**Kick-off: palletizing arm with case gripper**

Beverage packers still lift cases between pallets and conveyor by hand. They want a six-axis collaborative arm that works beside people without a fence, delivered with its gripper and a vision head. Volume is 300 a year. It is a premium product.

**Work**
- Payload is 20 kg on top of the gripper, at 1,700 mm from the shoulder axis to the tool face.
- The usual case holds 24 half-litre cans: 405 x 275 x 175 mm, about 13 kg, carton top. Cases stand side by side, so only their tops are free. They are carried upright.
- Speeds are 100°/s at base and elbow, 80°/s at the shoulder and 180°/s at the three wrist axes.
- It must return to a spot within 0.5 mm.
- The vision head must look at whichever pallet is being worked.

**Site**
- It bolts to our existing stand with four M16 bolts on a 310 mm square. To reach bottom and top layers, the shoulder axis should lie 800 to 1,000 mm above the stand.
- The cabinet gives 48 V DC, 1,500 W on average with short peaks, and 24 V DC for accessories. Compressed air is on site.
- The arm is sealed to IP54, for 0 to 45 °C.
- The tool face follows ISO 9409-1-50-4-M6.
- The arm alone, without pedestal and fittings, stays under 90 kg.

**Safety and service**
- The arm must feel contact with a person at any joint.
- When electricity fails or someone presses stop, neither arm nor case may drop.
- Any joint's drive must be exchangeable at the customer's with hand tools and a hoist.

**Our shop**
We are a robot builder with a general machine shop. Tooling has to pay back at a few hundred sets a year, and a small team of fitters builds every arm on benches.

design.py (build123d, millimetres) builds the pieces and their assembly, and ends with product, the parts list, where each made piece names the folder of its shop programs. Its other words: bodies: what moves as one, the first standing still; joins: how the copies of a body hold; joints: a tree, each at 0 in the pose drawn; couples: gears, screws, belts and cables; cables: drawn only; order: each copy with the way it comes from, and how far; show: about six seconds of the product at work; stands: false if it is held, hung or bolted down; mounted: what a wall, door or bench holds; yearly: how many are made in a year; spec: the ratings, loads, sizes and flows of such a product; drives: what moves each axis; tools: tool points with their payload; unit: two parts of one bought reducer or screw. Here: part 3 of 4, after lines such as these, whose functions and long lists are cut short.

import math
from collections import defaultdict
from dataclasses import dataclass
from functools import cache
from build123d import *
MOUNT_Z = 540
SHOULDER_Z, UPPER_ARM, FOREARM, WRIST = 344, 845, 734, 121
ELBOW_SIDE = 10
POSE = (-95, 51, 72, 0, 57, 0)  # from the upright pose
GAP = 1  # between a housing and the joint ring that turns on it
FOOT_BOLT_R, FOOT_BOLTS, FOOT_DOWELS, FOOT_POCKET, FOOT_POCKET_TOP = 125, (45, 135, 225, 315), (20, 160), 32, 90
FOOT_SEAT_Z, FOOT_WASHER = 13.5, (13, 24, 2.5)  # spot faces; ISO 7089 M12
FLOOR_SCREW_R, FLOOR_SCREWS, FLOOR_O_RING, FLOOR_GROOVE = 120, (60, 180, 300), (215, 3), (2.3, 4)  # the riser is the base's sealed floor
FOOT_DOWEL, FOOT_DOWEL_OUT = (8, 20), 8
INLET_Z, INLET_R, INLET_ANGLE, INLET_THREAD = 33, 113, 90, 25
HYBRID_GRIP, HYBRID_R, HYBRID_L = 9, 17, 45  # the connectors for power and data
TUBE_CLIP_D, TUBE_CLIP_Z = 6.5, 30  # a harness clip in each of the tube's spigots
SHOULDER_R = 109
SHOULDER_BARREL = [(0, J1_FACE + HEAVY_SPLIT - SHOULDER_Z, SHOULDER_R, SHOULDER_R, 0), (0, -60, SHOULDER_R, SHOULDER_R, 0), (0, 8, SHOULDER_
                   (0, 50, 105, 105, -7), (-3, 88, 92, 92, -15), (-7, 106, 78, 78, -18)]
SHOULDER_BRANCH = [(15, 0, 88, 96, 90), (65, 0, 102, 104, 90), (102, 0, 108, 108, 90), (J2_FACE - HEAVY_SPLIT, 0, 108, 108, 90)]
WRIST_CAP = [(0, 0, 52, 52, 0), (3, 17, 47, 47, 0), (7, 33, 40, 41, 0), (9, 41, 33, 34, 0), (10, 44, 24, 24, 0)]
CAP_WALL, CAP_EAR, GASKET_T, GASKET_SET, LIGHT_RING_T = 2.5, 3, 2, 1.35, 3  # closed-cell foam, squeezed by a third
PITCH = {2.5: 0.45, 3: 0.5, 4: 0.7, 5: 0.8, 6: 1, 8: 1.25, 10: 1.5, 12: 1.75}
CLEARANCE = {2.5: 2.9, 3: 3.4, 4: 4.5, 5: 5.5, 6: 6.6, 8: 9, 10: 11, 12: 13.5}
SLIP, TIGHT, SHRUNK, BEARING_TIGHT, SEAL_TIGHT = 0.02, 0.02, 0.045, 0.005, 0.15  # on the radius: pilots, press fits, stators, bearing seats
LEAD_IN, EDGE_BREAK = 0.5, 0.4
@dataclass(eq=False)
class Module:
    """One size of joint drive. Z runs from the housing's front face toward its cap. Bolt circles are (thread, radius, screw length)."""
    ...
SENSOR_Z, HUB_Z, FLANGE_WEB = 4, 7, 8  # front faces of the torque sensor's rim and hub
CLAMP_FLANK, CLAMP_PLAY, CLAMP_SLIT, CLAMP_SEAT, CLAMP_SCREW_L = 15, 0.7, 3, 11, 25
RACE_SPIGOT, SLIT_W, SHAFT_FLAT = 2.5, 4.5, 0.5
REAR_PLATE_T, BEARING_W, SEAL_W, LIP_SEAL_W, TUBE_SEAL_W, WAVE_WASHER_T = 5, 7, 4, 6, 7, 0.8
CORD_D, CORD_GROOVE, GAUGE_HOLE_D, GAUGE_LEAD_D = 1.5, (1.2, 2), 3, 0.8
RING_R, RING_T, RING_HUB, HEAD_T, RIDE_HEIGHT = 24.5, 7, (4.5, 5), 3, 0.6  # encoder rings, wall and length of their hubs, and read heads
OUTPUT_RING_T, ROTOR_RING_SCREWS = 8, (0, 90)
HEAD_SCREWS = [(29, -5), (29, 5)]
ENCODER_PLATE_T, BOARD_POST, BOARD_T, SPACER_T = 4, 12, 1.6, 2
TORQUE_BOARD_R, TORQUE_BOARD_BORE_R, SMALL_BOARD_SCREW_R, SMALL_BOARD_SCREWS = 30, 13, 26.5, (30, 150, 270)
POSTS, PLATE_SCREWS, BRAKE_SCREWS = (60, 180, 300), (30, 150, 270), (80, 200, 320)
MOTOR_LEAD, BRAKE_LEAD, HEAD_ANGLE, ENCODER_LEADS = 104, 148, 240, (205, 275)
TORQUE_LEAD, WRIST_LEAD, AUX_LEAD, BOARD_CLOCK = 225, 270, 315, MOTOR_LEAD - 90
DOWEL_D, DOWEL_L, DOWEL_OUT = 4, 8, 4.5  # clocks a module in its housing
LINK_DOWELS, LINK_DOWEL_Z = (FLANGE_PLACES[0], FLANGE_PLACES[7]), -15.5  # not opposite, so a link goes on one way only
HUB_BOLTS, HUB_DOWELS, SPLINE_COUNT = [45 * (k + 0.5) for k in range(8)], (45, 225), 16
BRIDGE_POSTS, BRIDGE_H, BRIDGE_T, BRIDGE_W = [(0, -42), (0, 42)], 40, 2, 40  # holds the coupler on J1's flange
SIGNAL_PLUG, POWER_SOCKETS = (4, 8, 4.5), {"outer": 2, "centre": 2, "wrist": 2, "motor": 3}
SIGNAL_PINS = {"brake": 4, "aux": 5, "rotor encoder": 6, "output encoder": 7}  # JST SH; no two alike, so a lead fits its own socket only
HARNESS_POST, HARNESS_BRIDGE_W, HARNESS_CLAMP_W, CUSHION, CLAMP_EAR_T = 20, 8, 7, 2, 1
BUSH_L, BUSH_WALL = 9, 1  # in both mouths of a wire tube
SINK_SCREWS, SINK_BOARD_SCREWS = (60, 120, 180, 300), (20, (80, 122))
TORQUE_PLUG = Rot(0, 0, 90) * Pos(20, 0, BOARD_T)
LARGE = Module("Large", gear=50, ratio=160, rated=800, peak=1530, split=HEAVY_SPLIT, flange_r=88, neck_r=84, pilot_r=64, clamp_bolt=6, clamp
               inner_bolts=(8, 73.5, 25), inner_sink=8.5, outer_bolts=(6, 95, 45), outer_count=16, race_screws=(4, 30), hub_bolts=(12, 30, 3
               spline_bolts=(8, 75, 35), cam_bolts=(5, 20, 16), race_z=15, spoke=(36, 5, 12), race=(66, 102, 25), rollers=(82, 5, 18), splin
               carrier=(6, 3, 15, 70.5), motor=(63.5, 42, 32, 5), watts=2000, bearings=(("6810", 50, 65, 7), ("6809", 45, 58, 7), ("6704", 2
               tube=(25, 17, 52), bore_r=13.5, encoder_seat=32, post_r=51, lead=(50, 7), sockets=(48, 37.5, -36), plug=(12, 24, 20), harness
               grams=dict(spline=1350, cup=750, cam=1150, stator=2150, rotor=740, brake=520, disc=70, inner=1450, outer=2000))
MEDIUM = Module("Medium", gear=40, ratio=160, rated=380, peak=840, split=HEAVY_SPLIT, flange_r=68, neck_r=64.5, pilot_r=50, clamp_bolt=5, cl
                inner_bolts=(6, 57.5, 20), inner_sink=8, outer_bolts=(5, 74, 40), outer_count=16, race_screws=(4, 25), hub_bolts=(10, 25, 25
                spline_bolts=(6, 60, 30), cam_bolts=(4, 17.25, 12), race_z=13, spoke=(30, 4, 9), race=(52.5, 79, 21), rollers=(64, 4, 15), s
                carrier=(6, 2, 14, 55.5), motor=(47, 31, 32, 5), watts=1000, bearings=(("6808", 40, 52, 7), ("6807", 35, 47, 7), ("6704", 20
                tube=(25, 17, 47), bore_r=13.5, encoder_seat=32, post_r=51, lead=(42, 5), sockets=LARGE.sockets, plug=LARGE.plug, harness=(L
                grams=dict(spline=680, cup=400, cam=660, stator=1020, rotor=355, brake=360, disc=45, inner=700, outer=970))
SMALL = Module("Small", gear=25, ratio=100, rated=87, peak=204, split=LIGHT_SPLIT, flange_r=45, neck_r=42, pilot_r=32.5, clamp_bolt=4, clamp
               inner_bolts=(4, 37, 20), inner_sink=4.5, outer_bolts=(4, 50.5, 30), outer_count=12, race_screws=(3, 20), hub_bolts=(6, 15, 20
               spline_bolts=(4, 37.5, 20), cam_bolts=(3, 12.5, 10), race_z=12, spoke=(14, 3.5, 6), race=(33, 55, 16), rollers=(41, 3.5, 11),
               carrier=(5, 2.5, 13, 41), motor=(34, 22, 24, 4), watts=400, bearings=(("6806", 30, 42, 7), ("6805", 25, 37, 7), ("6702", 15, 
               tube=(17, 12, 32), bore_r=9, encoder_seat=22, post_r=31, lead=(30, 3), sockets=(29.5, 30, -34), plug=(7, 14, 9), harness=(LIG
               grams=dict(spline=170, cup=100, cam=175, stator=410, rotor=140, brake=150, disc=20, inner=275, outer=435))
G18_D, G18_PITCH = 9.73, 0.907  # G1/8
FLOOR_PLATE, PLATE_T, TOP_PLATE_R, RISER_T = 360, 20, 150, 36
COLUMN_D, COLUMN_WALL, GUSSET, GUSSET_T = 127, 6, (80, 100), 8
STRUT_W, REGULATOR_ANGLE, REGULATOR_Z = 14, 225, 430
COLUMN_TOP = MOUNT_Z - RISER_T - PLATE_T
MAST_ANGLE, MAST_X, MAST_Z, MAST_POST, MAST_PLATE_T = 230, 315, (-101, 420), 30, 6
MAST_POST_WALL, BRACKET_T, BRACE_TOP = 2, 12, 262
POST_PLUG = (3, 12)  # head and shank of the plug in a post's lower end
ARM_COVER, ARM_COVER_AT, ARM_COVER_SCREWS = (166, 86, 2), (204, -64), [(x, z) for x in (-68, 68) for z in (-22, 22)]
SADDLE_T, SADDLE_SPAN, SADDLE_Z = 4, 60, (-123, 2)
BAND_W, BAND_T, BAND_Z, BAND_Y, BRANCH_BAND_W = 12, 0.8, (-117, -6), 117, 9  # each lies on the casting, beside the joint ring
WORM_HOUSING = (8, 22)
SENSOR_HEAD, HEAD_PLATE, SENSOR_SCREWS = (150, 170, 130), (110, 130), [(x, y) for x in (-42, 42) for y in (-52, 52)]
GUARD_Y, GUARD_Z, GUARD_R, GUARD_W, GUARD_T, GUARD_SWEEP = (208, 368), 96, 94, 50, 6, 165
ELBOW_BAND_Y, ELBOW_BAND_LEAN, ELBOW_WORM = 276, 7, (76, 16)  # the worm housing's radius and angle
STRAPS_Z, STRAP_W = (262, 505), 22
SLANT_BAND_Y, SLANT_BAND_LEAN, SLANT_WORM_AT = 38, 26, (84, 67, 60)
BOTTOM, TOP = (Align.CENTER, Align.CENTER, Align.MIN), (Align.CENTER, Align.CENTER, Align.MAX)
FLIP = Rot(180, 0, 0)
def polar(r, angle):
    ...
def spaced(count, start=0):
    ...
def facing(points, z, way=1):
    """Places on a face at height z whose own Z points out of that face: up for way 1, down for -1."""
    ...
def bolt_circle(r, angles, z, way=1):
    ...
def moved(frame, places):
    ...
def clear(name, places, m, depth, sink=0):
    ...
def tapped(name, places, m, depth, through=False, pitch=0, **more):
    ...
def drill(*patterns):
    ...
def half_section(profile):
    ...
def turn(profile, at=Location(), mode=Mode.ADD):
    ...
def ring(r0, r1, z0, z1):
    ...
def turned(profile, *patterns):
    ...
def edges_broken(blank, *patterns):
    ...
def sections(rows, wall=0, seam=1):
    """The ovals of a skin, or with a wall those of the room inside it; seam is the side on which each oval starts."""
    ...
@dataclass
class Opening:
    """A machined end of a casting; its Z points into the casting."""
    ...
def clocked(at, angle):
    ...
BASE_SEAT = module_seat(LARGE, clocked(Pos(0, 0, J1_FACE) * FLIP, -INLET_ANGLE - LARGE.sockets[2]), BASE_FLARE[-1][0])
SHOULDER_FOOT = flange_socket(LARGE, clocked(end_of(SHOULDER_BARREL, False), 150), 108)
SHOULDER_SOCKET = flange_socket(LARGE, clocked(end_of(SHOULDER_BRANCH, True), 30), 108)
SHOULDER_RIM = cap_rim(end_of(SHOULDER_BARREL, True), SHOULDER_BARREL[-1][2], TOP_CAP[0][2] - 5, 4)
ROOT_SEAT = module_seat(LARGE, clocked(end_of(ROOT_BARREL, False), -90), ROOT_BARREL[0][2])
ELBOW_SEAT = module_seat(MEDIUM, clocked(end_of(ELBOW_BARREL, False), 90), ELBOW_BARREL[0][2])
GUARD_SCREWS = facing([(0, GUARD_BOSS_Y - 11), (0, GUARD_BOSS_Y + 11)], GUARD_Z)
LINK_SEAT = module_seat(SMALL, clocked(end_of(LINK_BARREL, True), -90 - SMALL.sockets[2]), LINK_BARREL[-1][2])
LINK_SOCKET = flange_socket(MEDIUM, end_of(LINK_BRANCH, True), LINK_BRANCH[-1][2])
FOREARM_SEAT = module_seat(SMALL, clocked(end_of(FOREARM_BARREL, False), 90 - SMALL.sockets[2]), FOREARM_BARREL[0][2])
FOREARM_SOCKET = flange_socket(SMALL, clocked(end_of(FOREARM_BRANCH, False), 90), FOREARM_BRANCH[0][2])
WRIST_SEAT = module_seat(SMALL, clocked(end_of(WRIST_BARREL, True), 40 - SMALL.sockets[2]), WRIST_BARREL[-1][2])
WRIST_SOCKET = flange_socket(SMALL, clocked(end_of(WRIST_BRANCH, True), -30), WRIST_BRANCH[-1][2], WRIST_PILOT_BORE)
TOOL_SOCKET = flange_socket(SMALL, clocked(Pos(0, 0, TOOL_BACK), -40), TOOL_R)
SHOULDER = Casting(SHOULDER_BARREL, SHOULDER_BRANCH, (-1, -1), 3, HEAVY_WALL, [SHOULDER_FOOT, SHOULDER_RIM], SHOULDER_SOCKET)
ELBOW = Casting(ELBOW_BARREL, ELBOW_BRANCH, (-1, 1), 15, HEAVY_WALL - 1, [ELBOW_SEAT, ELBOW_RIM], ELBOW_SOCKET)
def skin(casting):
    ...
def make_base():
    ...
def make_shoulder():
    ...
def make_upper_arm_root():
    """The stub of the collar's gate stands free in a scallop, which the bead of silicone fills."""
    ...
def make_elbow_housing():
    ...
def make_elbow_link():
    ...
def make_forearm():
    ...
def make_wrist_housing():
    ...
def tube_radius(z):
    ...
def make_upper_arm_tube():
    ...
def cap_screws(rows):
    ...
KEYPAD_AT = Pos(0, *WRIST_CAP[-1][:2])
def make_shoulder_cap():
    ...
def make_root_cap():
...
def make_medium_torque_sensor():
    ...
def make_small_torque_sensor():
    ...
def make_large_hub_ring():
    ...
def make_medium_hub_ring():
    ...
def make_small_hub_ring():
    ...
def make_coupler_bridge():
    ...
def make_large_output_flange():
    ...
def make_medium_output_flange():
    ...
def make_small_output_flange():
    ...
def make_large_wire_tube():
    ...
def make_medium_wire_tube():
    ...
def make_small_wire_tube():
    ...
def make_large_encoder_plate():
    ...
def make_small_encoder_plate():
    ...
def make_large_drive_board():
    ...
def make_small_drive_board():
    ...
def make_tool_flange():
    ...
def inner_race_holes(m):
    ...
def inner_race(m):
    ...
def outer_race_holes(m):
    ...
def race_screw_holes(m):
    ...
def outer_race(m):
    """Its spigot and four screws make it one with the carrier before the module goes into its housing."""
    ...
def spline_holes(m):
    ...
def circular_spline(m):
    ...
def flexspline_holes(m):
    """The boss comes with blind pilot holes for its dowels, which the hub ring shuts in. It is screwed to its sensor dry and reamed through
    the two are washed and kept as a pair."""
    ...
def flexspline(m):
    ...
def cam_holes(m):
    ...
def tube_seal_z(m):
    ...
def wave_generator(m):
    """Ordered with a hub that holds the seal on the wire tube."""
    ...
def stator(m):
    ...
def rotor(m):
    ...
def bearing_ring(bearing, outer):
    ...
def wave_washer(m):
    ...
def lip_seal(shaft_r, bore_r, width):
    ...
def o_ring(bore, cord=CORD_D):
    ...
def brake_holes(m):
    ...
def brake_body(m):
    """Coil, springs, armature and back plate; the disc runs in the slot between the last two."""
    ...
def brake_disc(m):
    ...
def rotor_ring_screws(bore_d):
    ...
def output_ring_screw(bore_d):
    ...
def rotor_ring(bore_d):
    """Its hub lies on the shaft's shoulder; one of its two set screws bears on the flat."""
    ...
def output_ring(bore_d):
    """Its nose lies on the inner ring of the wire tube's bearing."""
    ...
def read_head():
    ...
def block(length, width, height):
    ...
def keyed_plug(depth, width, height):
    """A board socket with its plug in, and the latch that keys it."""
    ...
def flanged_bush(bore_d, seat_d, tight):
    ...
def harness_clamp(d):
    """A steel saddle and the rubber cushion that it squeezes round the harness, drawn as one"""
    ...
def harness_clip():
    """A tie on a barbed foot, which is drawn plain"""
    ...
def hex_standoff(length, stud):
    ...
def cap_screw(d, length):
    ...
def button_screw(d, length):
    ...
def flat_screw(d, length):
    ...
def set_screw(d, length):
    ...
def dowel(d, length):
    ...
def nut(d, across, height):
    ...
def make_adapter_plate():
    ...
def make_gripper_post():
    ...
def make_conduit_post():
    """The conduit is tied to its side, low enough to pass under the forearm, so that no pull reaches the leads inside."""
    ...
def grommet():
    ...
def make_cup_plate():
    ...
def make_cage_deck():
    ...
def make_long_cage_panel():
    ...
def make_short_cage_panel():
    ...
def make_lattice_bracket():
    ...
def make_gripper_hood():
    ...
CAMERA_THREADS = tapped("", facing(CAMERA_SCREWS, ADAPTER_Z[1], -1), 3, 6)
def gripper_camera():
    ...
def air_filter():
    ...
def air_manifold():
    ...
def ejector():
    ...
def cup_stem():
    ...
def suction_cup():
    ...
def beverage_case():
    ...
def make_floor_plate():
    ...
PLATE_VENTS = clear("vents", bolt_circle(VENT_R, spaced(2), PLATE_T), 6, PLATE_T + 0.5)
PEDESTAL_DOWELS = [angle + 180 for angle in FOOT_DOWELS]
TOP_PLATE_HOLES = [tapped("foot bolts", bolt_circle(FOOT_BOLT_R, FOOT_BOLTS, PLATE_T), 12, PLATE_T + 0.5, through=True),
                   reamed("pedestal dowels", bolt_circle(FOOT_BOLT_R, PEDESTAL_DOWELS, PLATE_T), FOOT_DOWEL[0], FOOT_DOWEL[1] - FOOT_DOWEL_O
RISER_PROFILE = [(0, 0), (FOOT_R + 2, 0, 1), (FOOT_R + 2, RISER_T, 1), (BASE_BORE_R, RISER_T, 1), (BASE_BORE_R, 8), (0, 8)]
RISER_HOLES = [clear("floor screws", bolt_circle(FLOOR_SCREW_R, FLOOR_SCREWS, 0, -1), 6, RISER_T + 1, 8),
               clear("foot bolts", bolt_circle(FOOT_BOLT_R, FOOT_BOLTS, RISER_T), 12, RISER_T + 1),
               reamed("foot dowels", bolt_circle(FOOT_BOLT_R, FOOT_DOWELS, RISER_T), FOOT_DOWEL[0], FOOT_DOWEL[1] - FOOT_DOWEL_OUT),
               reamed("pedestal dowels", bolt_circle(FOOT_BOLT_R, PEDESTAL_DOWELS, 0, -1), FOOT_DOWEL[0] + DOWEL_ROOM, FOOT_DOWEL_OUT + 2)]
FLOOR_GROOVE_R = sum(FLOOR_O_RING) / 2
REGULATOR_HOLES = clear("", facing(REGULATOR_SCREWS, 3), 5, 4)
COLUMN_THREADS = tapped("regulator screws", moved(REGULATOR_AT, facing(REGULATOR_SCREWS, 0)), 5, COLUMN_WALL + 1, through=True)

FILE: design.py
def make_pedestal_column():
    return turned(ring(COLUMN_D / 2 - COLUMN_WALL, COLUMN_D / 2, PLATE_T, COLUMN_TOP), COLUMN_THREADS)


def air_regulator():
    with BuildPart() as piece:
        Box(90, 24, 3, align=BOTTOM)
        with BuildSketch():
            RectangleRounded(60, 40, 8)
        extrude(amount=32)
        turn([(0, 32), (21, 32, 3), (21, 54, 1), (18, 54), (18, 52), (0, 52)], Pos(-10, 0, 0))  # gauge
        drill(REGULATOR_HOLES)
    return piece.part


def make_pedestal_gusset():
    with BuildPart() as piece:
        with BuildSketch() as gusset:
            Polygon((10, 0), (GUSSET[0], 0), (GUSSET[0], 10), (10, GUSSET[1]), (0, GUSSET[1]), (0, 10), align=None)
            with BuildSketch(mode=Mode.SUBTRACT) as window:
                Polygon((10, 10), (GUSSET[0] - STRUT_W, 10), (10, GUSSET[1] - 1.3 * STRUT_W), align=None)
                fillet(window.vertices(), 4)
        extrude(gusset.sketch, GUSSET_T)
    return piece.part


def top_plate_blank():
    return turned(ring(25, TOP_PLATE_R, 0, PLATE_T))


def make_pedestal_top_plate():
    return edges_broken(top_plate_blank(), PLATE_VENTS, *TOP_PLATE_HOLES)


def make_riser_plate():
    """The base's floor: it is screwed on at the bench and stays on the arm, with J1's plugs and harness in its pocket."""
    depth, width = FLOOR_GROOVE
    with BuildPart() as piece:
        turn(RISER_PROFILE)
        turn(ring(FLOOR_GROOVE_R - width / 2, FLOOR_GROOVE_R + width / 2, RISER_T - depth, RISER_T), mode=Mode.SUBTRACT)
        drill(*RISER_HOLES)
    return piece.part


def round_connector(thread, grip, body_r, length):
    """A panel socket with its plug screwed on."""
    return turned([(0, -grip), (thread / 2, -grip, LEAD_IN), (thread / 2, 0), (body_r, 0), (body_r, 4), (body_r - 2, 4), (body_r - 2, 0.3 * length), (body_r, 0.3 * length),
                   (body_r, 0.7 * length), (0.6 * body_r, length), (0, length)])


# ================================================================ mast, in the shoulder's frame with X toward the mast
SADDLE_R = SHOULDER_R + SADDLE_T
ARM_COVER_THREADS = tapped("cover screws", moved(Pos(*ARM_COVER_AT), facing(ARM_COVER_SCREWS, 0, -1)), 6, BRACKET_T + 0.5, through=True)


def make_mast_saddle():
    with BuildPart() as piece:
        revolve(Rot(0, 0, -SADDLE_SPAN / 2) * half_section(ring(SHOULDER_R, SADDLE_R, *SADDLE_Z)), Axis.Z, SADDLE_SPAN)
    return piece.part


def mast_bracket_blank():
    """Arm, brace and spine in one plate, between the two posts."""
    inner, outer, low, high = MAST_X - MAST_POST / 2 - 6, MAST_X + MAST_POST / 2, BAND_Z[0] + 7, BAND_Z[1] - 12
    with BuildPart() as piece:
        with BuildSketch() as plate:
            Polygon((SADDLE_R, low), (outer, low), (outer, BRACE_TOP), (inner, BRACE_TOP), (SADDLE_R + 8, 40), (SADDLE_R + 8, high), (SADDLE_R, high), align=None)
            with BuildSketch(mode=Mode.SUBTRACT) as window:
                Polygon((SADDLE_R + 30, high), (inner, high), (inner, BRACE_TOP - 42), (SADDLE_R + 30, 24), align=None)
                fillet(window.vertices(), 6)
            with Locations(((SADDLE_R + inner) / 2, (low + high) / 2)), GridLocations(52, 0, 3, 1):
                Circle(9, mode=Mode.SUBTRACT)
        extrude(plate.sketch, BRACKET_T)
    return piece.part


def make_mast_bracket():
    return edges_broken(mast_bracket_blank(), ARM_COVER_THREADS)


def make_mast_arm_cover():
    with BuildPart() as piece:
        with BuildSketch():
            RectangleRounded(*ARM_COVER[:2], 4)
            with Locations(*ARM_COVER_SCREWS):
                Circle(CLEARANCE[6] / 2, mode=Mode.SUBTRACT)
        extrude(amount=ARM_COVER[2])
    return piece.part


def make_mast_post():
    with BuildPart() as piece:
        with BuildSketch(Plane.XY.offset(MAST_Z[0])):
            Rectangle(MAST_POST, MAST_POST)
            Rectangle(MAST_POST - 2 * MAST_POST_WALL, MAST_POST - 2 * MAST_POST_WALL, mode=Mode.SUBTRACT)
        extrude(amount=MAST_Z[1] - MAST_Z[0])
    return piece.part


def post_plug():
    """The shank's ribs are drawn as a plain wall"""
    (head, length), shank = POST_PLUG, MAST_POST - 2 * MAST_POST_WALL + SEAL_TIGHT
    with BuildPart() as piece:
        Box(MAST_POST, MAST_POST, head, align=TOP)
        fillet(piece.faces().sort_by(Axis.Z)[0].edges(), head - 1)
        Box(shank, shank, length, align=BOTTOM)
        chamfer(piece.faces().sort_by(Axis.Z)[-1].edges(), 2 * LEAD_IN)
        Box(shank - 2 * MAST_POST_WALL, shank - 2 * MAST_POST_WALL, length, align=BOTTOM, mode=Mode.SUBTRACT)
    return piece.part


def make_mast_head_plate():
    with BuildPart() as piece:
        with BuildSketch():
            RectangleRounded(*HEAD_PLATE, 12)
            with Locations(*SENSOR_SCREWS):
                Circle(CLEARANCE[6] / 2, mode=Mode.SUBTRACT)
        extrude(amount=MAST_PLATE_T)
    return piece.part


SENSOR_THREADS = [tapped("", facing(SENSOR_SCREWS, 0, -1), 6, 12), tapped("", [Pos(0, 0, SENSOR_HEAD[2])], 8, 12)]


def sensor_head():
    with BuildPart() as piece:
        Box(*SENSOR_HEAD, align=BOTTOM)
        fillet(piece.edges(), 20)
        with BuildSketch(Plane.XZ.offset(SENSOR_HEAD[1] / 2)):
            with Locations((0, SENSOR_HEAD[2] / 2)):
                RectangleRounded(80, 50, 8)
        extrude(amount=-4, mode=Mode.SUBTRACT)
        drill(*SENSOR_THREADS)
    return piece.part


def pan_tilt_camera():
    with BuildPart() as piece:
        turn([(0, -10), (4, -10), (4, 0), (45, 0), (45, 36, 6), (0, 36)])
        with BuildSketch(Plane.XZ):
            SlotCenterPoint((22, 80), (44, 125), 46)
        extrude(amount=26, both=True)
        with BuildSketch(Plane.XZ):
            with Locations((66, 140)):
                RectangleRounded(76, 56, 12, rotation=-15)
        extrude(amount=48, both=True)
    return piece.part

def band_outline(grow, legs=0):
    """What a steel band encloses: the shoulder's barrel and the saddle on it, and with legs the way on toward J2."""
    r, saddle_r = SHOULDER_R + grow, SADDLE_R + grow
    half, off = SADDLE_SPAN / 2, math.degrees(math.acos(SHOULDER_R / SADDLE_R))
    with BuildSketch() as outline:
        Circle(r)
        with BuildLine():
            ThreePointArc(*(polar(saddle_r, MAST_ANGLE + a) for a in (-half, 0, half)))
            Polyline(polar(saddle_r, MAST_ANGLE + half), polar(r - 0.01, MAST_ANGLE + half + off), (0, 0), polar(r - 0.01, MAST_ANGLE - half - off), polar(saddle_r, MAST_ANGLE - half))
        make_face()
        if legs:
            Rectangle(2 * r, legs + 20, align=(Align.CENTER, Align.MIN))
    return outline.sketch


def worm_housing(at, width):
    """A band's tightener and its screw's head; X points away from what the band holds."""
    height, length = WORM_HOUSING
    with Locations(at * Pos(height / 2 - 1, 0, 0)):
        Box(height, length, width)
        with Locations(Pos(1.5, length / 2, 0) * Rot(-90, 0, 0)):
            Cylinder(3, 6, align=BOTTOM)


def barrel_band(worm_angle, legs=0):
    outside, inside = band_outline(BAND_T, legs), band_outline(0, legs)
    with BuildPart() as piece:
        extrude(outside, BAND_W / 2, both=True)
        worm_housing(Rot(0, 0, worm_angle) * Pos(SHOULDER_R, 0, 0), BAND_W)
        extrude(inside, BAND_W, both=True, mode=Mode.SUBTRACT)
        if legs:
            split(bisect_by=Plane.XZ.offset(-legs))
    return piece.part


def slant_band():
    """Goes from the barrel band over the shoulder's branch, and keeps the mast from sliding down."""
    with BuildPart() as piece:
        for rows, seam in zip((SHOULDER_BARREL, SHOULDER_BRANCH), SHOULDER.seams):
            loft(sections(rows, -BAND_T, seam))
        with Locations(Pos(0, SLANT_BAND_Y, 0) * Rot(-SLANT_BAND_LEAN, 0, 0)):
            Box(3 * SHOULDER_R, BAND_W, 4 * SHOULDER_R, mode=Mode.INTERSECT)
        split(bisect_by=Plane.XY.offset(BAND_Z[0] + BAND_W / 2))
        worm_housing(Pos(*SLANT_WORM_AT) * Rot(-SLANT_BAND_LEAN, -37, 0) * Rot(90, 0, 0), BAND_W - 1)
        add(skin(SHOULDER), mode=Mode.SUBTRACT)
    return piece.part


def branch_band():
    with BuildPart() as piece:
        turn(ring(SHOULDER_SOCKET.outer_r, SHOULDER_R, -BRANCH_BAND_W / 2, BRANCH_BAND_W / 2))
        worm_housing(Rot(0, 0, -20) * Pos(SHOULDER_R, 0, 0), BRANCH_BAND_W)
        turn(ring(0, SHOULDER_SOCKET.outer_r, -BAND_W, BAND_W), mode=Mode.SUBTRACT)
    return piece.part


# ================================================================ hose guard and straps
GUARD_HOLES = clear("guard screws", facing([(place.position.Y - GUARD_Y[0], 0) for place in GUARD_SCREWS], GUARD_T), 4, GUARD_T + 1)


def make_hose_guard():
    """Lies along X from its screws and curls down round the elbow's cap."""
    length = GUARD_Y[1] - GUARD_Y[0]
    with BuildPart() as piece:
        Box(length, GUARD_W, GUARD_T, align=(Align.MIN, Align.CENTER, Align.MIN))
        revolve(piece.faces().sort_by(Axis.X)[-1], Axis((length, 0, -GUARD_R), (0, 1, 0)), GUARD_SWEEP)
        drill(GUARD_HOLES)
    return piece.part


def elbow_band():
    (r, angle), centre = ELBOW_WORM, Pos(0, ELBOW_BAND_Y, 0) * Rot(ELBOW_BAND_LEAN, 0, 0)
    outside = scale(skin(ELBOW), 1 + BAND_T / r, about=centre.position)
    with BuildPart() as piece:
        add(outside)
        with Locations(centre):
            Box(4 * r, BAND_W, 4 * r, mode=Mode.INTERSECT)
        worm_housing(centre * Rot(90, 0, angle) * Pos(r, 0, 0), BAND_W - 1)
        add(skin(ELBOW), mode=Mode.SUBTRACT)
    return piece.part


def hose_strap(z):
    low, high = z - STRAP_W / 2, z + STRAP_W / 2
    with BuildPart() as piece:
        turn([(tube_radius(low), low), (tube_radius(low) + 3, low), (tube_radius(high) + 3, high), (tube_radius(high), high)])
    return piece.part


# ================================================================ the pieces
PIECES, SHAPES = {}, {}
PATCH = "nylon patch lock"  # for screws through ABS and acrylic, which liquid thread lock cracks
DARK, WHITE = "#3b3f49 paint", "#eeeeec paint"
CAST, BAR, SHEET, STEEL = "aluminium A356", "aluminium 6061-T6", "aluminium 5052-H32", "mild steel S235"


def made(name, shape, material, finish):
    SHAPES[name] = shape
    PIECES[name] = {"folder": shape.__name__.removeprefix("make_"), "material": material, "finish": finish}


def bought(name, sold_as, shape, *sizes, **facts):
    SHAPES[name] = lambda: shape(*sizes)
    PIECES[name] = {"bought": sold_as, **facts}
    return name


def point(frame, x=0, y=0, z=0):
    return [round(v, 4) for v in (frame * Pos(x, y, z)).position]


def way(frame, x=0, y=0, z=0):
    return [round(v, 7) for v in ((frame * Pos(x, y, z)).position - frame.position).normalized()]


def female(*patterns):
    return [{"male": False, "d": h.thread, "pitch": h.pitch, "from": point(place), "to": point(place, z=-h.thread_depth)} for h in patterns for place in h.places]


def male(d, pitch, length):
    return [{"male": True, "d": d, "pitch": pitch, "from": [0, 0, 0], "to": [0, 0, -length]}]


made("Floor plate", make_floor_plate, STEEL, "#9aa3ab paint")
made("Pedestal column", make_pedestal_column, STEEL, "#9aa3ab paint")
made("Pedestal gusset", make_pedestal_gusset, STEEL, "#9aa3ab paint")
made("Pedestal top plate", make_pedestal_top_plate, STEEL, "#9aa3ab paint")
made("Riser plate", make_riser_plate, BAR, "aluminium")
made("Base", make_base, CAST, "#c9cbce paint")
made("Shoulder", make_shoulder, CAST, DARK)
made("Upper arm root", make_upper_arm_root, CAST, DARK)
made("Upper arm tube", make_upper_arm_tube, CAST, "#a9abab paint")
made("Elbow housing", make_elbow_housing, CAST, DARK)
made("Elbow link", make_elbow_link, CAST, DARK)
made("Forearm", make_forearm, CAST, DARK)
made("Wrist housing", make_wrist_housing, CAST, DARK)
made("Tool flange", make_tool_flange, BAR, "aluminium")
made("Shoulder cap", make_shoulder_cap, "ABS", "#3b3f49 plastic")
made("Root cap", make_root_cap, "ABS", "#3b3f49 plastic")
made("Elbow cap", make_elbow_cap, "ABS", "#3b3f49 plastic")
made("Small cap", make_small_cap, "ABS", "#3b3f49 plastic")
made("Wrist cap", make_wrist_cap, "ABS", "#3b3f49 plastic")
made("Tube collar", make_tube_collar, "ABS", "#3b3f49 plastic")
made("Light ring", make_light_ring, "acrylic", "white plastic")
made("Light gasket", make_light_gasket, "foam", "white plastic")
made("Root gasket", make_root_gasket, "foam", "black rubber")
made("Elbow gasket", make_elbow_gasket, "foam", "black rubber")
made("Small gasket", make_small_gasket, "foam", "black rubber")
made("Large joint ring", make_large_joint_ring, "silicone", "#8f9092 plastic")
made("Medium joint ring", make_medium_joint_ring, "silicone", "#d4d4d2 plastic")
made("Small joint ring", make_small_joint_ring, "silicone", "#d4d4d2 plastic")
made("Tool joint ring", make_tool_joint_ring, "silicone", "#d4d4d2 plastic")
made("Large clamp half", make_large_clamp_half, BAR, "aluminium")  # an alloy that does not crack under lasting stress
made("Medium clamp half", make_medium_clamp_half, BAR, "aluminium")
made("Small clamp half", make_small_clamp_half, BAR, "aluminium")
made("Tool clamp half", make_tool_clamp_half, BAR, "aluminium")
made("Large motor carrier", make_large_motor_carrier, BAR, "aluminium")
made("Medium motor carrier", make_medium_motor_carrier, BAR, "aluminium")
made("Small motor carrier", make_small_motor_carrier, BAR, "aluminium")
made("Large rotor shaft", make_large_rotor_shaft, "alloy steel 42CrMo4", "steel")
made("Medium rotor shaft", make_medium_rotor_shaft, "alloy steel 42CrMo4", "steel")
made("Small rotor shaft", make_small_rotor_shaft, "alloy steel 42CrMo4", "steel")
made("Large rear plate", make_large_rear_plate, BAR, "aluminium")
made("Medium rear plate", make_medium_rear_plate, BAR, "aluminium")
made("Small rear plate", make_small_rear_plate, BAR, "aluminium")
made("Large torque sensor", make_large_torque_sensor, "aluminium 7075-T6", "aluminium")
made("Medium torque sensor", make_medium_torque_sensor, "aluminium 7075-T6", "aluminium")
made("Small torque sensor", make_small_torque_sensor, "aluminium 7075-T6", "aluminium")
made("Large hub ring", make_large_hub_ring, "wear steel 450 HB", "steel")
made("Medium hub ring", make_medium_hub_ring, "wear steel 450 HB", "steel")
made("Small hub ring", make_small_hub_ring, "wear steel 450 HB", "steel")
made("Large output flange", make_large_output_flange, BAR, "aluminium")
made("Medium output flange", make_medium_output_flange, BAR, "aluminium")
made("Small output flange", make_small_output_flange, BAR, "aluminium")
made("Large wire tube", make_large_wire_tube, "alloy steel 42CrMo4", "steel")
made("Medium wire tube", make_medium_wire_tube, "alloy steel 42CrMo4", "steel")
made("Small wire tube", make_small_wire_tube, "alloy steel 42CrMo4", "steel")
made("Large encoder plate", make_large_encoder_plate, SHEET, "aluminium")
made("Small encoder plate", make_small_encoder_plate, SHEET, "aluminium")
made("Coupler bridge", make_coupler_bridge, SHEET, "aluminium")
made("Large harness bridge", make_large_harness_bridge, SHEET, "aluminium")
made("Medium harness bridge", make_medium_harness_bridge, SHEET, "aluminium")
made("Small harness bridge", make_small_harness_bridge, SHEET, "aluminium")
made("Drive heat sink", make_drive_heat_sink, BAR, "aluminium")
made("Thermal pad", make_thermal_pad, "silicone", "#8f9092 plastic")
made("Large drive board", make_large_drive_board, "FR4", "green plastic")
made("Small drive board", make_small_drive_board, "FR4", "green plastic")
made("Torque board", make_torque_board, "FR4", "green plastic")
made("Tool board", make_tool_board, "FR4", "green plastic")
made("Adapter plate", make_adapter_plate, BAR, "aluminium")
made("Gripper post", make_gripper_post, BAR, "aluminium")
made("Conduit post", make_conduit_post, BAR, "aluminium")
made("Gripper hood", make_gripper_hood, "ABS", "white plastic")
made("Cage deck", make_cage_deck, SHEET, WHITE)
made("Cup plate", make_cup_plate, BAR, "aluminium")
made("Long cage panel", make_long_cage_panel, SHEET, WHITE)
made("Short cage panel", make_short_cage_panel, SHEET, WHITE)
made("Lattice bracket", make_lattice_bracket, SHEET, WHITE)
made("Mast saddle", make_mast_saddle, SHEET, WHITE)
made("Mast bracket", make_mast_bracket, SHEET, WHITE)
made("Mast arm cover", make_mast_arm_cover, SHEET, WHITE)
made("Mast post", make_mast_post, "aluminium 6063-T6", WHITE)
made("Mast head plate", make_mast_head_plate, SHEET, WHITE)
made("Hose guard", make_hose_guard, SHEET, WHITE)


def buy_module_parts(m):
    size, grams = m.name, m.grams
    gear = f"strain wave reducer, cup set size {m.gear}, ratio {m.ratio}"
    motor = f"frameless servo motor {2 * m.motor[0]:g} x {m.motor[2]}, 48 V {m.watts} W"
    # Crossed roller bearings and their lip seals are made by the supplier to these sizes; they are no stock items.
    race = f"crossed roller bearing {2 * m.race[0]:g} x {2 * m.race[1]:g} x {m.race[2]}, sealed"
    brake = f"spring-applied holding brake 24 V, {m.brake[2]} N m"
    bought(f"{size} circular spline", gear, circular_spline, m, finish="steel", grams=grams["spline"])
    bought(f"{size} flexspline", gear, flexspline, m, finish="steel", grams=grams["cup"], threads=female(flexspline_holes(m)[0]))
    bought(f"{size} wave generator", gear, wave_generator, m, finish="steel", grams=grams["cam"])
    bought(f"{size} stator", motor, stator, m, finish="copper", grams=grams["stator"])
    bought(f"{size} rotor", motor, rotor, m, finish="blackened steel", grams=grams["rotor"])
    bought(f"{size} inner race", race, inner_race, m, finish="steel", material="bearing steel 100Cr6", grams=grams["inner"], threads=female(*inner_race_holes(m)))
    bought(f"{size} outer race", race, outer_race, m, finish="steel", material="bearing steel 100Cr6", grams=grams["outer"])
    bought(f"{size} brake", brake, brake_body, m, finish="blackened steel", grams=grams["brake"])
    bought(f"{size} brake disc", brake, brake_disc, m, finish="steel", grams=grams["disc"])
    for bearing in m.bearings:
        for side in ("inner", "outer"):
            bought(f"Bearing {bearing[0]} {side} ring", "ball bearing {}-2RZ C3, {} x {} x {}".format(*bearing), bearing_ring, bearing, side == "outer", finish="steel", material="bearing steel 100Cr6")
    land = m.bearings[0][1] + 2
    bought(f"{size} wave washer", f"wave spring washer for a {m.bearings[0][2]} mm bore", wave_washer, m, finish="blackened steel", material="spring steel", flexible=True)
    bought(f"{size} shaft seal", f"shaft seal {land} x {land + 10} x {SEAL_W}", lip_seal, land / 2, land / 2 + 5, SEAL_W, finish="black rubber", material="rubber FKM")
    bought(f"{size} tube seal", f"shaft seal {m.tube[0]} x {m.tube[2]} x {TUBE_SEAL_W}", lip_seal, m.tube[0] / 2, m.tube[2] / 2, TUBE_SEAL_W, finish="black rubber", material="rubber NBR")
    bought(f"O-ring {m.tube[0]}", f"ORING {m.tube[0]}x{CORD_D}", o_ring, m.tube[0], material="rubber NBR")
    d, bore = m.harness[0], m.tube[1]
    bought(f"Harness bush {bore}", f"flanged nylon bush {bore - 2 * BUSH_WALL} x {bore} x {BUSH_L + BUSH_WALL}", flanged_bush, bore - 2 * BUSH_WALL, bore, TIGHT, finish="white plastic", material="PA6")
    bought(f"Harness clamp {d}", f"cushioned saddle clamp for a {d} mm cable, M3", harness_clamp, d, finish="steel", grams=3)
    bought(f"{size} strain relief", f"split strain relief grommet for a {d} mm cable in a {bore} mm hole", flanged_bush, d, bore, SEAL_TIGHT, finish="black rubber", material="rubber NBR")
    bought(f"{size} lip seal", f"lip seal {2 * m.flange_r} x {2 * m.race[1]} x {LIP_SEAL_W}", lip_seal, m.flange_r, m.race[1], LIP_SEAL_W, finish="black rubber", material="rubber NBR")


def buy_standoff(length, stud):
    threads = male(3, PITCH[3], stud) + female(tapped("", [Pos(0, 0, length)], 3, 7))
    return bought(f"Standoff M3x{length}, thread lock", f"hexagon standoff M3 x {length}, male and female", hex_standoff, length, stud, finish="brass", material="brass C360", threads=threads)


def buy_encoder_ring(bore, shape, screws):
    return bought(f"Encoder ring {bore} bore", f"absolute magnetic encoder ring {bore} x 49 on a set screw hub", shape, bore, finish="blackened steel", grams=45, threads=female(screws(bore)))


def buy_dowel(d, length):
    """Dowels are m6, and tight in H7; drawn at the plain size"""
    return bought(f"Dowel {d}x{length}", f"ISO2338 {d}x{length}", dowel, d, length)


for module in (LARGE, MEDIUM, SMALL):
    buy_module_parts(module)
bought("Encoder read head", "absolute multi-turn encoder read head 3.3 V, 20 bit", read_head, finish="green plastic", grams=3)
bought("Strain gauge", "strain gauge full bridge, 350 ohm", block, 5, 3, 0.3, finish="#c8862a plastic", grams=0.01)
bought("Large power plug", "keyed board socket and plug, 48 V 65 A (140 A for seconds), with signal pins", keyed_plug, *LARGE.plug, finish="black plastic", grams=6)
bought("Small power plug", "keyed board socket and plug, 48 V 22 A (50 A for seconds), with signal pins", keyed_plug, *SMALL.plug, finish="black plastic", grams=2)
bought("Signal plug", "keyed board socket and plug, 1 mm pitch, 1 A, two rows of 6 pins", keyed_plug, *SIGNAL_PLUG, finish="white plastic", grams=0.4)
for pins in SIGNAL_PINS.values():
    bought(f"Signal plug {pins} pins", f"keyed board socket and plug, 1 mm pitch, 1 A, {pins} pins", keyed_plug, SIGNAL_PLUG[0], pins + 2, SIGNAL_PLUG[2], finish="white plastic", grams=0.4)
bought("Board spacer", "self-adhesive nylon spacer 2.7 x 5 x 2", turned, ring(1.35, 2.5, 0, SPACER_T), finish="white plastic", material="PA6")
bought("Tool board thermal pad", f"thermal gap pad 20 x 20 x {SPACER_T}, 3 W/mK", block, 20, 20, SPACER_T, finish="#8f9092 plastic", material="silicone")
bought("Nut M2.5", "ISO4032 M2.5", nut, 2.5, 5, 2)
bought("Nut M3", "ISO4032 M3", nut, 3, 5.5, 2.4)
bought("Harness clip", f"fir tree cable tie for a {TUBE_CLIP_D} mm hole", harness_clip, finish="black plastic", material="PA6")
bought(f"O-ring {FLOOR_O_RING[0]}", "ORING {}x{}".format(*FLOOR_O_RING), o_ring, *FLOOR_O_RING, material="rubber NBR")
bought("Set screw M3x4, thread lock", "ISO4026 M3x4", set_screw, 3, 4)
bought("Washer M12", "ISO7089 M12", turned, ring(FOOT_WASHER[0] / 2, FOOT_WASHER[1] / 2, 0, FOOT_WASHER[2]))
bought("Lead seal", "single wire seal for a 3 mm hole", turned, ring(GAUGE_LEAD_D / 2, GAUGE_HOLE_D / 2 + 2 * SEAL_TIGHT, -5, 0), finish="black rubber", material="rubber NBR")
HYBRID = "hybrid panel connector M25 with plug, 48 V 70 A (140 A for seconds) and four signal pins"
for name in ("Base connector", "Shoulder coupler"):
    bought(name, HYBRID, round_connector, INLET_THREAD, HYBRID_GRIP, HYBRID_R, HYBRID_L, finish="black plastic", grams=160, threads=male(INLET_THREAD, 1.5, HYBRID_GRIP))
bought("Coupler nut", "lock nut M25 x 1.5", nut, INLET_THREAD, 30, 4, finish="brass", material="brass C360", threads=female(tapped("", [Pos(0, 0, 4)], INLET_THREAD, 4, True, 1.5)))
bought("Tool socket", "M12 panel socket, 8 pins, 24 V 3 A, with plug", round_connector, 12, 10, 7.5, 26, finish="steel", grams=18, threads=male(12, 1, 10))
bought("Status lamp", "LED ring 12 V 2 W", turned, ring(SHOULDER_RIM.neck[0] - 3, SHOULDER_RIM.neck[0] - 0.05, 0, LIGHT_RING_T - 0.5), finish="white plastic", grams=10)
bought("Guiding keypad", "membrane keypad, self-adhesive", turned, [(0, 0), (19, 0), (19, 1, 0.4), (0, 1)], finish="#2c2f36 plastic", grams=3)
bought("Gripper camera", "industrial depth camera 24 V 4 W", gripper_camera, finish="black plastic", grams=75, threads=female(CAMERA_THREADS))
bought("Grommet", "rubber grommet 20 x 24 for a 12 mm plate", grommet, finish="black rubber", material="rubber EPDM")
bought("Air filter", "compressed air filter 10 bar", air_filter, finish="black plastic", grams=160)
bought("Air manifold", "push-in air manifold, one 8 mm inlet, four 4 mm outlets", air_manifold, finish="#2f6fd0 plastic", grams=60)
bought("Vacuum ejector", "compact vacuum ejector 24 V 2 W with normally open supply valve, blow-off valve, vacuum switch and base seal", ejector, finish="#8a8d92 plastic", grams=110)
bought("Gallery plug, thread sealant", "ISO4026 M8x8", set_screw, 8, 8)
bought("Cup stem", "barbed suction cup fitting G1/8", cup_stem, finish="aluminium", grams=9, threads=male(G18_D, G18_PITCH, 5.5))
bought("Suction cup", "bellows suction cup 44 mm, polyurethane", suction_cup, finish="#2f8f5b plastic", material="rubber", grams=9)
bought("Beverage case", "case of 24 half-litre cans", beverage_case, finish="#f5a21b paint", material="card", prop=True)
bought("Post plug", f"ribbed end plug for square tube {MAST_POST} x {MAST_POST} x {MAST_POST_WALL}", post_plug, finish="white plastic", material="HDPE")
bought("Sensor head", "3D vision sensor 24 V 12 W", sensor_head, finish="white plastic", grams=1300, threads=female(*SENSOR_THREADS))
bought("Mast camera", "pan and tilt camera 24 V 8 W", pan_tilt_camera, finish="black plastic", grams=650, threads=male(8, PITCH[8], 10))
BANDING = dict(finish="stainless steel", material="stainless steel 304", flexible=True)
bought("Barrel band", "stainless band clamp 12 x 0.8, 800 long", barrel_band, 10, **BANDING)
bought("Saddle band", "stainless band clamp 12 x 0.8, 750 long", barrel_band, -75, BAND_Y + BRANCH_BAND_W / 2, **BANDING)
bought("Slant band", "stainless band clamp 12 x 0.8, 700 long", slant_band, **BANDING)
bought("Branch band", "worm drive hose clamp 200 to 220", branch_band, **BANDING)
bought("Elbow band", "stainless band clamp 12 x 0.8, 550 long", elbow_band, **BANDING)
bought("Air regulator", "compressed air regulator 10 bar with gauge and wall bracket", air_regulator, finish="black plastic", grams=260)
bought("Lower hose strap", "hook and loop strap 22 x 500", hose_strap, STRAPS_Z[0], finish="black fabric", material="fabric")
bought("Upper hose strap", "hook and loop strap 22 x 450", hose_strap, STRAPS_Z[1], finish="black fabric", material="fabric")

# ================================================================ the links' frames, holding a case over the conveyor
F_BASE = Pos(0, 0, MOUNT_Z)
F_SHOULDER = F_BASE * Pos(0, 0, SHOULDER_Z) * Rot(0, 0, POSE[0])
F_UPPER = F_SHOULDER * Rot(0, POSE[1], 0)
F_ELBOW = F_UPPER * Pos(0, 0, UPPER_ARM)
F_LINK = F_ELBOW * Pos(0, ELBOW_SIDE, 0) * Rot(0, POSE[2], 0)
F_FOREARM = F_LINK * Pos(0, 0, FOREARM) * Rot(0, 0, POSE[3])
F_WRIST = F_FOREARM * Rot(0, POSE[4], 0)
F_TOOL = F_WRIST * Pos(0, 0, WRIST) * Rot(0, 0, POSE[5])
F_MAST = clocked(F_SHOULDER, MAST_ANGLE)
LINKS = ("base", "shoulder", "upper arm", "elbow", "forearm", "wrist", "tool")


@dataclass(eq=False)
class ArmJoint:
    """An axis and its module: the link that houses it with its seat, and the link on its output flange with its socket."""

    name: str
    module: Module
    axis: list
    housing: str
    seat: Location
    output: str
    link: Location
    socket: Opening
    casting: str
    ring: str

    def __post_init__(self):
        self.rotor = f"{self.name} rotor"
        self.flange = self.link * self.socket.at * FLIP * Pos(0, 0, self.module.split)
        self.copies = {}


JOINTS = [ArmJoint("J1", LARGE, way(F_SHOULDER, z=1), "base", F_BASE * BASE_SEAT.at, "shoulder", F_SHOULDER, SHOULDER_FOOT, "Shoulder", "Large"),
          ArmJoint("J2", LARGE, way(F_UPPER, y=1), "upper arm", F_UPPER * ROOT_SEAT.at, "shoulder", F_SHOULDER, SHOULDER_SOCKET, "Shoulder", "Large"),
          ArmJoint("J3", MEDIUM, way(F_LINK, y=1), "upper arm", F_ELBOW * ELBOW_SEAT.at, "elbow", F_LINK, LINK_SOCKET, "Elbow link", "Medium"),
          ArmJoint("J4", SMALL, way(F_FOREARM, z=1), "elbow", F_LINK * LINK_SEAT.at, "forearm", F_FOREARM, FOREARM_SOCKET, "Forearm", "Small"),
          ArmJoint("J5", SMALL, way(F_WRIST, y=1), "forearm", F_FOREARM * FOREARM_SEAT.at, "wrist", F_WRIST, WRIST_SOCKET, "Wrist housing", "Small"),
          ArmJoint("J6", SMALL, way(F_TOOL, z=1), "wrist", F_WRIST * WRIST_SEAT.at, "tool", F_TOOL, TOOL_SOCKET, "Tool flange", "Tool")]
J1, J2, J3, J4, J5, J6 = JOINTS

# ================================================================ places, joins and order of assembly
PLACES, BODIES, JOINS = defaultdict(list), {link: [] for link in LINKS}, []


class Bench:
    """The steps of one sub-assembly, or of the whole. A piece comes from +Z or -Z (side) of its own place, unless a way is given."""

    def __init__(self, name, body):
        self.name, self.body, self.steps = name, body, []

    def put(self, piece, *places, side=1, along=None, travel=250, body=None, join=None, unit=False, **how):
        names = [f"{piece}-{len(PLACES[piece]) + k + 1}" for k in range(len(places))]
        PLACES[piece] += places
        BODIES.setdefault(body or self.body, []).extend(names)
        if join:
            JOINS.extend([name, *join] for name in names)
        if unit:
            self.steps[-1]["put"] += names
        else:
            ways = defaultdict(list)
            for name, place in zip(names, places):
                ways[tuple(round(v, 6) for v in along or way(place, z=side))].append(name)
            self.steps += [{"put": copies, **(how or {"from": list(source), "travel": travel})} for source, copies in ways.items()]
        return names[0] if len(names) == 1 else names

    def screw(self, d, length, seats, body=None, travel=120, lock="thread lock"):
        name = bought(f"Cap screw M{d}x{length}, {lock}", f"ISO4762 M{d}x{length}", cap_screw, d, length)
        self.put(name, *seats, body=body, travel=travel)

    def flush(self, d, length, seats, body=None):
        self.put(bought(f"Countersunk screw M{d}x{length}, thread lock", f"ISO10642 M{d}x{length}", flat_screw, d, length), *seats, body=body, travel=40)

    def button(self, d, length, seats):
        self.put(bought(f"Button screw M{d}x{length}, thread lock", f"ISO7380 M{d}x{length}", button_screw, d, length), *seats, travel=40)

    def mount(self, bench, along, travel=300):
        self.steps += [{"group": bench.name, "steps": bench.steps}, {"put": [f"@{bench.name}"], "from": along, "travel": travel}]


def torque_board_at(m):
    return Pos(0, 0, m.nose_z - SPACER_T) * FLIP


def fit_small_board(bench, name, at, screws, plug, plugs, body):
    bench.put("Board spacer", *moved(at, bolt_circle(SMALL_BOARD_SCREW_R, screws, -SPACER_T)), body=body)
    board = bench.put(name, at, body=body)
    bench.put(plug, *moved(at, plugs), body=body, join=(board, "solder"))
    bench.screw(2.5, 8, moved(at, bolt_circle(SMALL_BOARD_SCREW_R, screws, BOARD_T)), body)


def build_motor(bench, joint):
    """Rotor, rear bearing and brake hub are pressed on while the shaft's bare front end stands on the anvil, so no press force passes a bearing."""
    m, seat, size, copies = joint.module, joint.seat, joint.module.name, joint.copies
    at, turning = lambda z: seat * Pos(0, 0, z), dict(body=joint.rotor)
    front, rear = (f"Bearing {bearing[0]}" for bearing in m.bearings[:2])
    carrier = bench.put(f"{size} motor carrier", seat)
    bench.put(buy_dowel(DOWEL_D, DOWEL_L), seat * Pos(m.outer_bolts[1], 0, m.ledge_z + DOWEL_OUT - DOWEL_L), join=(carrier, "press"))
    bench.put(f"{size} wave washer", at(m.motor_z - BEARING_W))
    bench.put(f"{front} outer ring", at(m.motor_z - BEARING_W))
    front_ring = bench.put(f"{front} inner ring", at(m.motor_z - BEARING_W), unit=True, **turning)
    copies["shaft"] = shaft = bench.put(f"{size} rotor shaft", seat, side=-1, join=(front_ring, "press"), **turning)
    bench.put(f"{size} shaft seal", at(m.wall_z + SEAL_W) * FLIP, join=(carrier, "press"))  # its lip and open side face the gear's grease
    copies["stator"] = bench.put(f"{size} stator", seat, join=(carrier, "press"))  # shrunk in, with retaining compound that holds when the carrier runs hot
    copies["rotor"] = bench.put(f"{size} rotor", seat, unit=True, join=(shaft, "press"), **turning)
    bench.put(f"{size} rear plate", seat)
    bench.screw(3, 12, moved(seat, rear_plate_holes(m)[0].seats))
    bench.put(f"{rear} outer ring", at(m.rear_bearing_z))
    bench.put(f"{rear} inner ring", at(m.rear_bearing_z), unit=True, join=(shaft, "press"), **turning)
    bench.put(f"{size} brake", seat)
    bench.put(f"{size} brake disc", seat, unit=True, join=(shaft, "press"), **turning)  # the disc floats on a splined hub, and that is pressed on
    bench.screw(3, 16, moved(seat, brake_holes(m).seats))

def build_gear(bench, joint):
    m, seat, flange, size, copies = joint.module, joint.seat, joint.flange, joint.module.name, joint.copies
    output = dict(side=-1, body=joint.output)
    copies["cam"] = bench.put(f"{size} wave generator", seat, side=-1, body=joint.rotor)
    bench.screw(*m.cam_bolts[::2], moved(seat, cam_holes(m).seats), joint.rotor)
    bench.put(f"{size} tube seal", seat * Pos(0, 0, tube_seal_z(m) + TUBE_SEAL_W) * FLIP, body=joint.rotor, join=(copies["cam"], "press"))
    copies["cup"] = bench.put(f"{size} flexspline", flange, **output)
    bench.put(f"{size} circular spline", seat, side=-1)  # over the cup, which the wave generator has made oval; then greased
    bench.screw(*m.spline_bolts[::2], moved(seat, spline_holes(m).seats))
    bench.put(f"{size} outer race", seat, side=-1)
    bench.put(f"{size} inner race", flange, unit=True, **output)
    bench.screw(*m.race_screws, moved(seat, race_screw_holes(m).seats))
    gauged = Bench(f"{joint.name} sensor", joint.output)  # the gauges are bonded, wired and coated against grease beforehand
    sensor = gauged.put(f"{size} torque sensor", flange)
    gauged.put(buy_dowel(*m.hub_dowels[::2]), *moved(flange, bolt_circle(m.hub_dowels[1], HUB_DOWELS, HUB_Z + 0.5)), join=(sensor, "press"))
    gauged.put("Strain gauge", *moved(flange, facing(gauge_spots(m), HUB_Z, -1)), join=(sensor, "glue"))
    bench.mount(gauged, way(seat, z=-1))
    bench.put(f"O-ring {m.tube[0]}", flange * Pos(0, 0, HUB_Z + CORD_GROOVE[1] / 2), **output)
    bench.put(f"{size} hub ring", flange * Pos(0, 0, HUB_Z - m.hub_ring_t), **output)
    bench.screw(*m.hub_bolts[::2], moved(flange, bolt_circle(m.hub_bolts[1], HUB_BOLTS, HUB_Z - m.hub_ring_t, -1)), joint.output)
    front = Bench(f"{joint.name} flange", joint.output)
    copies["flange"] = plate = front.put(f"{size} output flange", flange)
    shut_in = buy_dowel(m.link_dowel, 2 * math.floor((m.race_z - 0.5 - LINK_DOWEL_Z) / 2))  # an ISO 2338 length, between the inner race and the link's blind holes
    front.put(shut_in, *moved(flange, bolt_circle(m.inner_bolts[1], LINK_DOWELS, LINK_DOWEL_Z)), side=-1, join=(plate, "press"))
    copies["tube"] = front.put(f"{size} wire tube", flange, join=(plate, "press"))
    bench.mount(front, way(seat, z=-1))
    bench.screw(*m.inner_bolts[::2], moved(flange, flange_holes(m)[0].seats), joint.output)
    bench.put("Lead seal", *moved(flange, flange_holes(m)[2].places), body=joint.output, travel=30, join=(plate, "press"))
    fit_small_board(bench, "Torque board", flange * torque_board_at(m), SMALL_BOARD_SCREWS, "Signal plug", [TORQUE_PLUG], joint.output)


def fit_encoder_ring(bench, at, bore, shape, screws, reaches, body):
    """reaches: how far each set screw's tip stands into the bore."""
    bench.put(buy_encoder_ring(bore, shape, screws), at, body=body)
    tips = [at * place * Pos(0, 0, -RING_HUB[0] - reach) for place, reach in zip(screws(bore).places, reaches)]
    bench.put("Set screw M3x4, thread lock", *(tip * Pos(0, 0, 4) for tip in tips), body=body, travel=60)


def fit_heat_sink(bench, seat):
    """Its foot is bedded in heat paste."""
    sink = bench.put("Drive heat sink", seat)
    bench.screw(3, 16, moved(seat, SINK_HOLES[0].seats))
    bench.put("Thermal pad", seat * Pos(0, 0, SINK_TOP), join=(sink, "glue"))


def clamp_harness(bench, joint):
    """The harness is threaded through the bush, and clamped over the board and in the wire tube's front mouth. It twists between the two, so no plug feels it."""
    m, seat, (d, r, angle) = joint.module, joint.seat, joint.module.harness
    in_tube, posts = dict(body=joint.output, travel=60, join=(joint.copies["tube"], "press")), (angle - 60, angle + 60)
    bench.put(f"Harness bush {m.tube[1]}", joint.flange * Pos(0, 0, m.output_ring_z + OUTPUT_RING_T), **in_tube)
    bench.put(buy_standoff(HARNESS_POST, 6), *moved(seat, bolt_circle(m.post_r, posts, m.board_z + BOARD_T)))
    bridge, at = Bench(f"{joint.name} harness clamp", joint.housing), clocked(seat, angle) * Pos(0, 0, m.bridge_z)
    bridge.put(f"{m.name} harness bridge", at)
    bridge.put(f"Harness clamp {d}", at * Pos(r, 0, BRIDGE_T))
    bridge.screw(3, 8, moved(at * Pos(r, 0), facing(clamp_ears(d), BRIDGE_T + CLAMP_EAR_T)))
    bridge.put("Nut M3", *moved(at * Pos(r, 0), facing(clamp_ears(d), 0, -1)))
    bench.mount(bridge, way(seat, z=1))
    bench.screw(3, 8, moved(seat, bolt_circle(m.post_r, posts, m.bridge_z + BRIDGE_T)))
    bench.put(f"{m.name} strain relief", joint.flange * Pos(0, 0, m.nose_z) * FLIP, **in_tube)


def build_rear(bench, joint):
    m, seat, copies = joint.module, joint.seat, joint.copies
    at, shared = lambda z: seat * Pos(0, 0, z), "Small" if m is SMALL else "Large"
    fit_encoder_ring(bench, at(m.ring_z), m.encoder_seat, rotor_ring, rotor_ring_screws, (SHAFT_FLAT, BEARING_TIGHT), joint.rotor)
    bench.put(buy_standoff(m.encoder_z - m.brake_z, 4.5), *moved(seat, bolt_circle(m.post_r, POSTS, m.brake_z)))
    heads, head_t = Bench(f"{joint.name} read heads", joint.housing), HEAD_T - RIDE_HEIGHT
    pad = clocked(at(m.encoder_z), HEAD_ANGLE)
    heads.put(f"{shared} encoder plate", at(m.encoder_z))
    heads.put("Encoder read head", pad * FLIP, pad * Pos(0, 0, ENCODER_PLATE_T))
    heads.screw(2.5, 12, moved(pad, facing(HEAD_SCREWS, -head_t, -1)))
    heads.put("Nut M2.5", *moved(pad, facing(HEAD_SCREWS, ENCODER_PLATE_T + head_t)))
    bench.mount(heads, way(seat, z=1))
    bearing, bore, *_ = m.bearings[2]
    bench.put(f"Bearing {bearing} outer ring", at(m.encoder_z))
    bench.put(f"Bearing {bearing} inner ring", at(m.encoder_z), unit=True, body=joint.output, join=(copies["tube"], "press"))
    posts = moved(seat, bolt_circle(m.post_r, POSTS, m.encoder_z + ENCODER_PLATE_T))
    if m is LARGE:
        bench.screw(3, 10, posts)
    else:
        bench.put(buy_standoff(BOARD_POST, 8), *posts)
    fit_encoder_ring(bench, at(m.output_ring_z), bore, output_ring, output_ring_screw, [BEARING_TIGHT], joint.output)
    if m is LARGE:
        fit_heat_sink(bench, seat)
    drive = Bench(f"{joint.name} drive", joint.housing)
    board = drive.put(f"{shared} drive board", clocked(at(m.board_z), BOARD_CLOCK))
    for use, place in plug_places(m).items():
        signal_plug = f"Signal plug {SIGNAL_PINS[use]} pins" if use in SIGNAL_PINS else "Signal plug"
        drive.put(f"{plug_module(m, use).name} power plug" if use in POWER_SOCKETS else signal_plug, seat * place, join=(board, "solder"))
    bench.mount(drive, way(seat, z=1))
    screws = bolt_circle(m.post_r, [m.harness[2] + 180], m.board_z + BOARD_T) + bolt_circle(*SINK_BOARD_SCREWS, m.board_z + BOARD_T) * (m is LARGE)
    bench.screw(3, 6, moved(seat, screws))


def install_module(bench, joint):
    m, unit = joint.module, Bench(f"{joint.name} module", joint.housing)
    build_motor(unit, joint)
    build_gear(unit, joint)
    build_rear(unit, joint)
    clamp_harness(unit, joint)
    bench.mount(unit, way(joint.seat, z=-1))
    bench.screw(*m.outer_bolts[::2], moved(joint.seat, outer_race_holes(m).seats))
    bench.put(f"{m.name} lip seal", joint.seat * Pos(0, 0, 1), side=-1, travel=60, join=(bench.steps[0]["put"][0], "press"))


def housed(casting, frame, joint):
    bench = Bench(f"{casting.lower()} unit", joint.housing)
    bench.put(casting, frame)
    install_module(bench, joint)
    return bench


def close_joint(bench, joint):
    """The clamp's flanks are greased, and its screws tightened in turn to the torque in their name, well under what they would bear."""
    m, at = joint.module, joint.link * joint.socket.at
    sides = [at, clocked(at, 180)]
    for side in sides:
        half = bench.put(f"{joint.ring} clamp half", side, along=way(side, y=1), travel=120, body=joint.output)
        JOINS.extend([half, other, "clamp"] for other in (joint.copies["flange"], f"{joint.casting}-1"))
    bench.screw(m.clamp_bolt, CLAMP_SCREW_L, [side * clamp_holes(m, joint.socket)[0].seats[0] for side in sides], joint.output, travel=80, lock=f"thread lock, {m.clamp_torque} N m")
    bench.put(f"{joint.ring} joint ring", at * Pos(0, 0, GAP - m.split), body=joint.output, in_place="opened")


def fit_coupler(bench):
    """J1's leads are plugged in from below while the base is on the bench. Its harness ends here, where J2's is plugged on through the shoulder's top."""
    nose = J1.flange * Pos(0, 0, LARGE.nose_z) * FLIP
    bench.put(buy_standoff(BRIDGE_H, 4.5), *moved(nose, facing(BRIDGE_POSTS, 0)), body=J1.output)
    bridge = Bench("coupler", J1.output)
    bridge.put("Coupler bridge", nose * Pos(0, 0, BRIDGE_H))
    bridge.put("Shoulder coupler", nose * Pos(0, 0, BRIDGE_H + BRIDGE_T))
    bridge.put("Coupler nut", nose * Pos(0, 0, BRIDGE_H) * FLIP)
    bench.mount(bridge, way(nose, z=1))
    bench.screw(3, 6, moved(nose, facing(BRIDGE_POSTS, BRIDGE_H + BRIDGE_T)), J1.output)


def close_cap(bench, body, name, gasket, rows, rim, screw_length=10):
    bench.put(gasket, rim * FLIP, body=body, travel=60)
    at = rim * FLIP * Pos(0, 0, GASKET_SET)
    if rows is WRIST_CAP:  # the keypad is stuck on first, and its lead plugged in with the cap held beside the wrist
        unit = Bench("wrist cap unit", body)
        shell = unit.put(name, at)
        unit.put("Guiding keypad", at * KEYPAD_AT, travel=40, join=(shell, "glue"))
        bench.mount(unit, way(at, z=1), travel=120)
    else:
        bench.put(name, at, body=body, travel=120)
    bench.screw(3, screw_length, moved(at, cap_screws(rows).seats), body, lock=PATCH)


def build_pedestal(bench):
    """MAG fillet welds all round."""
    floor = bench.put("Floor plate", Location())
    column = bench.put("Pedestal column", Location(), join=(floor, "weld"))
    top = bench.put("Pedestal top plate", Pos(0, 0, COLUMN_TOP), join=(column, "weld"))
    for plate, z, tip in ((floor, PLATE_T, 90), (top, COLUMN_TOP, -90)):
        for angle in spaced(4):
            gusset = bench.put("Pedestal gusset", Rot(0, 0, angle) * Pos(COLUMN_D / 2, 0, z) * Rot(tip, 0, 0) * Pos(0, 0, -GUSSET_T / 2), along=way(Rot(0, 0, angle), x=1), join=(column, "weld"))
            JOINS.append([gusset, plate, "weld"])
    bench.put(buy_dowel(*FOOT_DOWEL), *bolt_circle(FOOT_BOLT_R, PEDESTAL_DOWELS, MOUNT_Z - RISER_T + FOOT_DOWEL_OUT - FOOT_DOWEL[1]), join=(top, "press"))


def close_base(bench):
    floor, at = Bench("base floor", "base"), F_BASE * Pos(0, 0, -RISER_T)
    riser = floor.put("Riser plate", at)
    floor.put(buy_dowel(*FOOT_DOWEL), *bolt_circle(FOOT_BOLT_R, FOOT_DOWELS, MOUNT_Z + FOOT_DOWEL_OUT - FOOT_DOWEL[1]), join=(riser, "press"))
    floor.put(f"O-ring {FLOOR_O_RING[0]}", F_BASE * Pos(0, 0, -FLOOR_GROOVE[0] / 2))
    bench.mount(floor, [0, 0, -1])
    bench.screw(6, 40, moved(at, RISER_HOLES[0].seats))
